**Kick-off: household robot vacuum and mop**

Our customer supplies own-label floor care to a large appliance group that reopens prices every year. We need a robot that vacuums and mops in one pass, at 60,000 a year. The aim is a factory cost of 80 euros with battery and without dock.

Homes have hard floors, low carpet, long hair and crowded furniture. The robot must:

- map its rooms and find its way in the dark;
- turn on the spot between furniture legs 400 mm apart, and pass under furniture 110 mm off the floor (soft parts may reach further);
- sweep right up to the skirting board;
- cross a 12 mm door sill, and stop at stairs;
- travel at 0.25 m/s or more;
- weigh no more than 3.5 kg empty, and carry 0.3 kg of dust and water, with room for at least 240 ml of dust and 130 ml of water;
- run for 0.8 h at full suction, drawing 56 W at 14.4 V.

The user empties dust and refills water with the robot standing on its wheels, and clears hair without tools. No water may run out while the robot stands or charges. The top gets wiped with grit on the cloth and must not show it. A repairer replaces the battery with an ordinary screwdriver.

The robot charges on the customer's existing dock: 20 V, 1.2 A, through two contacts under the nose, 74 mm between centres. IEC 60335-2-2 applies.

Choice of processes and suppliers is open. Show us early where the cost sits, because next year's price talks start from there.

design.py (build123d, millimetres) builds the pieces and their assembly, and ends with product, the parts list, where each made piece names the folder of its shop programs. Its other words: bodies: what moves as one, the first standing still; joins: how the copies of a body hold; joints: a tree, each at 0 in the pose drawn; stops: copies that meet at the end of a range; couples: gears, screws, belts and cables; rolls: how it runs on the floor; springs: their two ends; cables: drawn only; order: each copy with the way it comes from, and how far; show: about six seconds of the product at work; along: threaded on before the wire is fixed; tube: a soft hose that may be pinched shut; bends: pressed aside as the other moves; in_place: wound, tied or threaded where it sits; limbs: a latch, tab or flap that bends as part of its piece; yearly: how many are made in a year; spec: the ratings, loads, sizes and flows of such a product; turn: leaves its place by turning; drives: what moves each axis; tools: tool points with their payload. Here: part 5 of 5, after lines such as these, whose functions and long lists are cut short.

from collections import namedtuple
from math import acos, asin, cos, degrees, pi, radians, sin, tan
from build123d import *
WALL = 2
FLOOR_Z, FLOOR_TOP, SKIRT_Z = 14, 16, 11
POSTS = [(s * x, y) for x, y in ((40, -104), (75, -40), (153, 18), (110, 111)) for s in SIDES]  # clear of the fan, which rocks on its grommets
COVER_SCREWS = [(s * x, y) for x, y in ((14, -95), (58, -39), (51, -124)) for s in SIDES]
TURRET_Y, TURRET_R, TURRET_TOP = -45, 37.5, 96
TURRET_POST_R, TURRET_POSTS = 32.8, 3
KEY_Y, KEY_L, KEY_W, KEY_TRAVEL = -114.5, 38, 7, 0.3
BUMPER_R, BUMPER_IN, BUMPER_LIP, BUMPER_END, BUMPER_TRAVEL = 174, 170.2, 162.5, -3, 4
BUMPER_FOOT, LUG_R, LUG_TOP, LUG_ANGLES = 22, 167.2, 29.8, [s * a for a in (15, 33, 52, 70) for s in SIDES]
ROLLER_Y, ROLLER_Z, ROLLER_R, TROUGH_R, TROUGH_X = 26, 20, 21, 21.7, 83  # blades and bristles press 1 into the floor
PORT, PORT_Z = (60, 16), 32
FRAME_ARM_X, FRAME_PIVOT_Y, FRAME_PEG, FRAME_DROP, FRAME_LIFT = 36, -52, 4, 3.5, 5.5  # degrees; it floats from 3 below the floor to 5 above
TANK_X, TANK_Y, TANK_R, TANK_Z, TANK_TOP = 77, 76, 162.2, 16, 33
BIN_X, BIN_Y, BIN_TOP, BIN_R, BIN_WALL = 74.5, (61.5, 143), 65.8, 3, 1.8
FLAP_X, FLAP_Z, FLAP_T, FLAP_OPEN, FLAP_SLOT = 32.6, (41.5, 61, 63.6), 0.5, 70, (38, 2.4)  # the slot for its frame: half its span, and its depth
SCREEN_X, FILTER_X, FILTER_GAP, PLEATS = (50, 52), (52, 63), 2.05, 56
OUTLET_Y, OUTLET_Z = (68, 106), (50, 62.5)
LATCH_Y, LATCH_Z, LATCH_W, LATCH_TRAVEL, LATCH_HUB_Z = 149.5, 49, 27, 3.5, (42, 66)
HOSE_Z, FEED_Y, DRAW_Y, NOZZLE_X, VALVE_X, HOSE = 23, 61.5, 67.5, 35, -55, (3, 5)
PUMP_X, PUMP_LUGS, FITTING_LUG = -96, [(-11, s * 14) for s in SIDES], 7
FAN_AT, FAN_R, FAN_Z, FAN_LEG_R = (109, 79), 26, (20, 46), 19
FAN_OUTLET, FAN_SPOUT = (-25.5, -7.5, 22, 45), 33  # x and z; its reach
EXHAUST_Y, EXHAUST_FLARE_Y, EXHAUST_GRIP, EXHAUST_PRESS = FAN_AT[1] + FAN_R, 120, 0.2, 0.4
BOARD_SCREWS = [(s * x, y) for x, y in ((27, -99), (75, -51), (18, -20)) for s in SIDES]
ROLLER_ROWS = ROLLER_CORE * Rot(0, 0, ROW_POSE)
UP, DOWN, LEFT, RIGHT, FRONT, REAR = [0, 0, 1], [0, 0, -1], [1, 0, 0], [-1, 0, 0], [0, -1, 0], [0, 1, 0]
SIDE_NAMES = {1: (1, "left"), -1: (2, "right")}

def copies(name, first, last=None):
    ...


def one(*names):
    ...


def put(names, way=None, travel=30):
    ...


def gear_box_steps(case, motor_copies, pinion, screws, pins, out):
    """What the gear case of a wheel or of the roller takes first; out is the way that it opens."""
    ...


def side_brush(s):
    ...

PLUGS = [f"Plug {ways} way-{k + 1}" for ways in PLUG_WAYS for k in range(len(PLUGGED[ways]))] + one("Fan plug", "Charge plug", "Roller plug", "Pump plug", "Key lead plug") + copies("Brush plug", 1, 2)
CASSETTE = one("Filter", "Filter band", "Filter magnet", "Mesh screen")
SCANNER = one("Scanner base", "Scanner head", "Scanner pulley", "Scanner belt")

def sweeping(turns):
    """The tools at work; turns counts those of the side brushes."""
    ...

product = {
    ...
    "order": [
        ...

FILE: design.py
        {"group": "roller", "steps": [
            put("Roller core-1"), {"put": ["Roller blade-1"], "in_place": "poured"}, *[put(f"Bristle strip-{k}", list(Plane(ROLLER_ROWS).x_dir * s), 15) for s, (k, _) in SIDE_NAMES.items()],
            put("Roller drive end-1", RIGHT, 15), put("Felt washer-1", RIGHT, 15), put("Roller idle end-1", LEFT, 15),
            put("Roller pin-1", LEFT, 15), put(one("Roller bearing inner", "Roller bearing outer"), LEFT, 10), put("Roller cap-1", LEFT, 10)]},
        {"group": "roller drive", "steps": [
            *gear_box_steps("Roller case-1", one("Roller motor", "Roller motor shaft"), "Roller pinion-1", copies("Roller motor screw", 1, 2), copies("Gear pin", 7, 8), RIGHT),
            put(one("Socket bearing outer", "Socket bearing inner"), RIGHT, 20), put("Socket gear-1", RIGHT, 20), put("First gear-3", RIGHT, 20), put("Idler gear-1", RIGHT, 20), put("Roller case cover-1", RIGHT, 10), put(copies("Case screw", 7, 9), RIGHT, 15)]},
        {"group": "guard", "steps": [put("Roller guard-1"), put(copies("Floor lip", 1, 3), UP, 25)]},
        {"group": "roller frame", "steps": [
            put("Roller housing-1"), {"put": ["@roller"], "turn": {"at": [-TROUGH_X - WALL, ROLLER_Y, ROLLER_Z - 1], "axis": REAR, "angle": 10}, "path": [[5, 0, -3], [0, 0, -45]]},
            put("@roller drive", RIGHT, 50), put(copies("Roller case screw", 1, 2), RIGHT, 25),
            put("@guard", DOWN, 25), put("Bellows-1", REAR, 10)]},
        put("@roller frame", UP, 75), put(copies("Frame screw", 1, 2), UP, 60),
        put(copies("Fan grommet", 1, 3), UP, 60),
        {"group": "fan", "steps": [put(one("Fan", "Impeller")), put("Exhaust duct-1", REAR, 10), put("Inlet seal-1", UP, 10)]},
        put("@fan", UP, 65), put(copies("Fan screw", 1, 3), DOWN, 15),
        {"group": "fan duct", "steps": [put("Fan duct-1"), put("Bin seal-1", RIGHT, 10)]}, put("@fan duct", UP, 30), put(copies("Duct screw", 1, 2), UP, 35),
        {"group": "waterworks", "steps": [
            put("Pump-1"), put("Suction hose-1", LEFT, 15), put("Tank coupling-1", LEFT, 15), put("Feed hose-1", LEFT, 70), put("Tee nozzle-1", LEFT, 15), put("Nozzle hose-1", LEFT, 15), put("Elbow nozzle-1", LEFT, 15)]},
        put("@waterworks", UP, 65), put(copies("Pump screw", 1, 5), UP, 60),
        {"group": "main board", "steps": [put("Main board-1"), put(PLUGS, UP, 10), put("Battery plug-1", DOWN, 10)]}, put("@main board", UP, 35), put(copies("Board screw", 1, len(BOARD_SCREWS)), UP, 40),
        {"group": "bin lid", "steps": [put("Bin lid-1"), put("Lid seal-1", DOWN, 20)]},
        {"group": "bin", "steps": [put("Bin-1"), put("Bin flap-1", UP, 35), put(CASSETTE, UP, 35), put("@bin lid", UP, 20)]},
        {"group": "tank", "steps": [
            put("Tank-1"), put("Tank valve-1", FRONT, 15), put("Pickup-1", REAR, 8), put("Tank lid-1", UP, 55), put("Fill plug-1", UP, 45), put("Latch spring-1", UP, 40), put("Latch-1", UP, 35),
            put(copies("Latch screw", 1, 2), UP, 25), put("Tail roller-1", DOWN, 20), put("Caster axle-2", LEFT, 30), put("@bin", UP, 40)]},
        put("@tank", REAR, 120),
        {"group": "turret", "steps": [put("Turret cover-1"), put("Turret cap-1", UP, 10), put(copies("Cap screw", 1, TURRET_POSTS), DOWN, 25)]},
        {"group": "key board", "steps": [put("Key board-1"), put(one("Key switch", "Key plunger"), UP, 10), put("Key plug-1", UP, 10)]},

        {"group": "scanner", "steps": [put("Scanner tray-1"), put(SCANNER, UP, 35), put(copies("Scanner screw", 1, 4), UP, 40), put("@turret", UP, 30), put(copies("Turret screw", 1, 4), UP, 35)]},
        {"group": "top", "steps": [
            put("Top shell-1"), put(one("Top glass", "Glass tape"), UP, 25), put("Control strip-1", DOWN, 30), put("@key board", DOWN, 25), put(copies("Key board screw", 1, 2), DOWN, 20),
            put("@scanner", DOWN, 45), put(copies("Tray screw", 1, 4), DOWN, 25)]},
        put("@top", UP, 30), put(copies("Shell screw", 1, len(POSTS)), DOWN, 75),
        {"group": "bumper", "steps": [put("Bumper-1"), put("Bumper window-1", FRONT, 30)]},
        put("@bumper", FRONT, 175), put("Bumper strip-1", DOWN, 30), put(copies("Strip screw", 1, len(LUG_ANGLES)), DOWN, 20), put(copies("Guide screw", 1, 4), DOWN, 20),
        {"group": "battery", "steps": [put("Battery-1"), put(copies("Battery pad", 1, 2), UP, 10)]},
        put("@battery", DOWN, 40), put("Bottom cover-1", DOWN, 20), put(copies("Cover screw", 1, len(COVER_SCREWS)), DOWN, 25),
        *side_brush(1), *side_brush(-1),
        {"group": "mop", "steps": [put("Mop plate-1"), put("Mop magnet-1", UP, 10), put("Mop cloth-1", DOWN, 10)]}, put("@mop", DOWN, 20),
    ],
    "show": [
        {"move": {"key": KEY_TRAVEL}, "seconds": 0.2}, {"move": {"key": 0, "flap": FLAP_OPEN}, "seconds": 0.2},
        {"move": {"roll": 300, **sweeping(3)}, "seconds": 2, "steady": True},
        {"move": {"bumper": BUMPER_TRAVEL, "roller frame": FRAME_LIFT}, "seconds": 0.3},
        {"move": {"bumper": 0, "roller frame": 0, "roll": 0, **sweeping(6)}, "seconds": 2, "steady": True},
        {"move": {"flap": 0, "latch": LATCH_TRAVEL}, "seconds": 0.2}, {"move": {"tank": 110}, "seconds": 0.7}, {"move": {"tank": 0}, "seconds": 0.6}, {"move": {"latch": 0}, "seconds": 0.2},
    ],
    "spec": {
        "size": [None, None, TURRET_TOP], "grams": 3000, "volts": 14.4, "watts": 56, "run_hours": 0.8,
        "flows": [
            {"of": "air", "in": [0, ROLLER_Y, ROLLER_Z + TROUGH_R + 2], "out": [0, sum(BIN_Y) / 2, ROLLER_Z + PORT_Z], "open": {"flap": FLAP_OPEN}, "bore": 10},
            {"of": "air", "in": [FILTER_X[1] + 3, sum(OUTLET_Y) / 2, sum(OUTLET_Z) / 2], "out": [FAN_AT[0] + sum(FAN_OUTLET[:2]) / 2, EXHAUST_Y + 15, sum(FAN_OUTLET[2:]) / 2], "bore": 3},
            {"of": "water", "in": [0, TANK_Y + 8, HOSE_Z], "out": [PUMP_X + 4, DRAW_Y, HOSE_Z], "bore": 1},
            {"of": "water", "in": [PUMP_X + 4, FEED_Y, HOSE_Z], "out": [NOZZLE_X, FEED_Y, FLOOR_Z], "bore": 1}],
    },
}
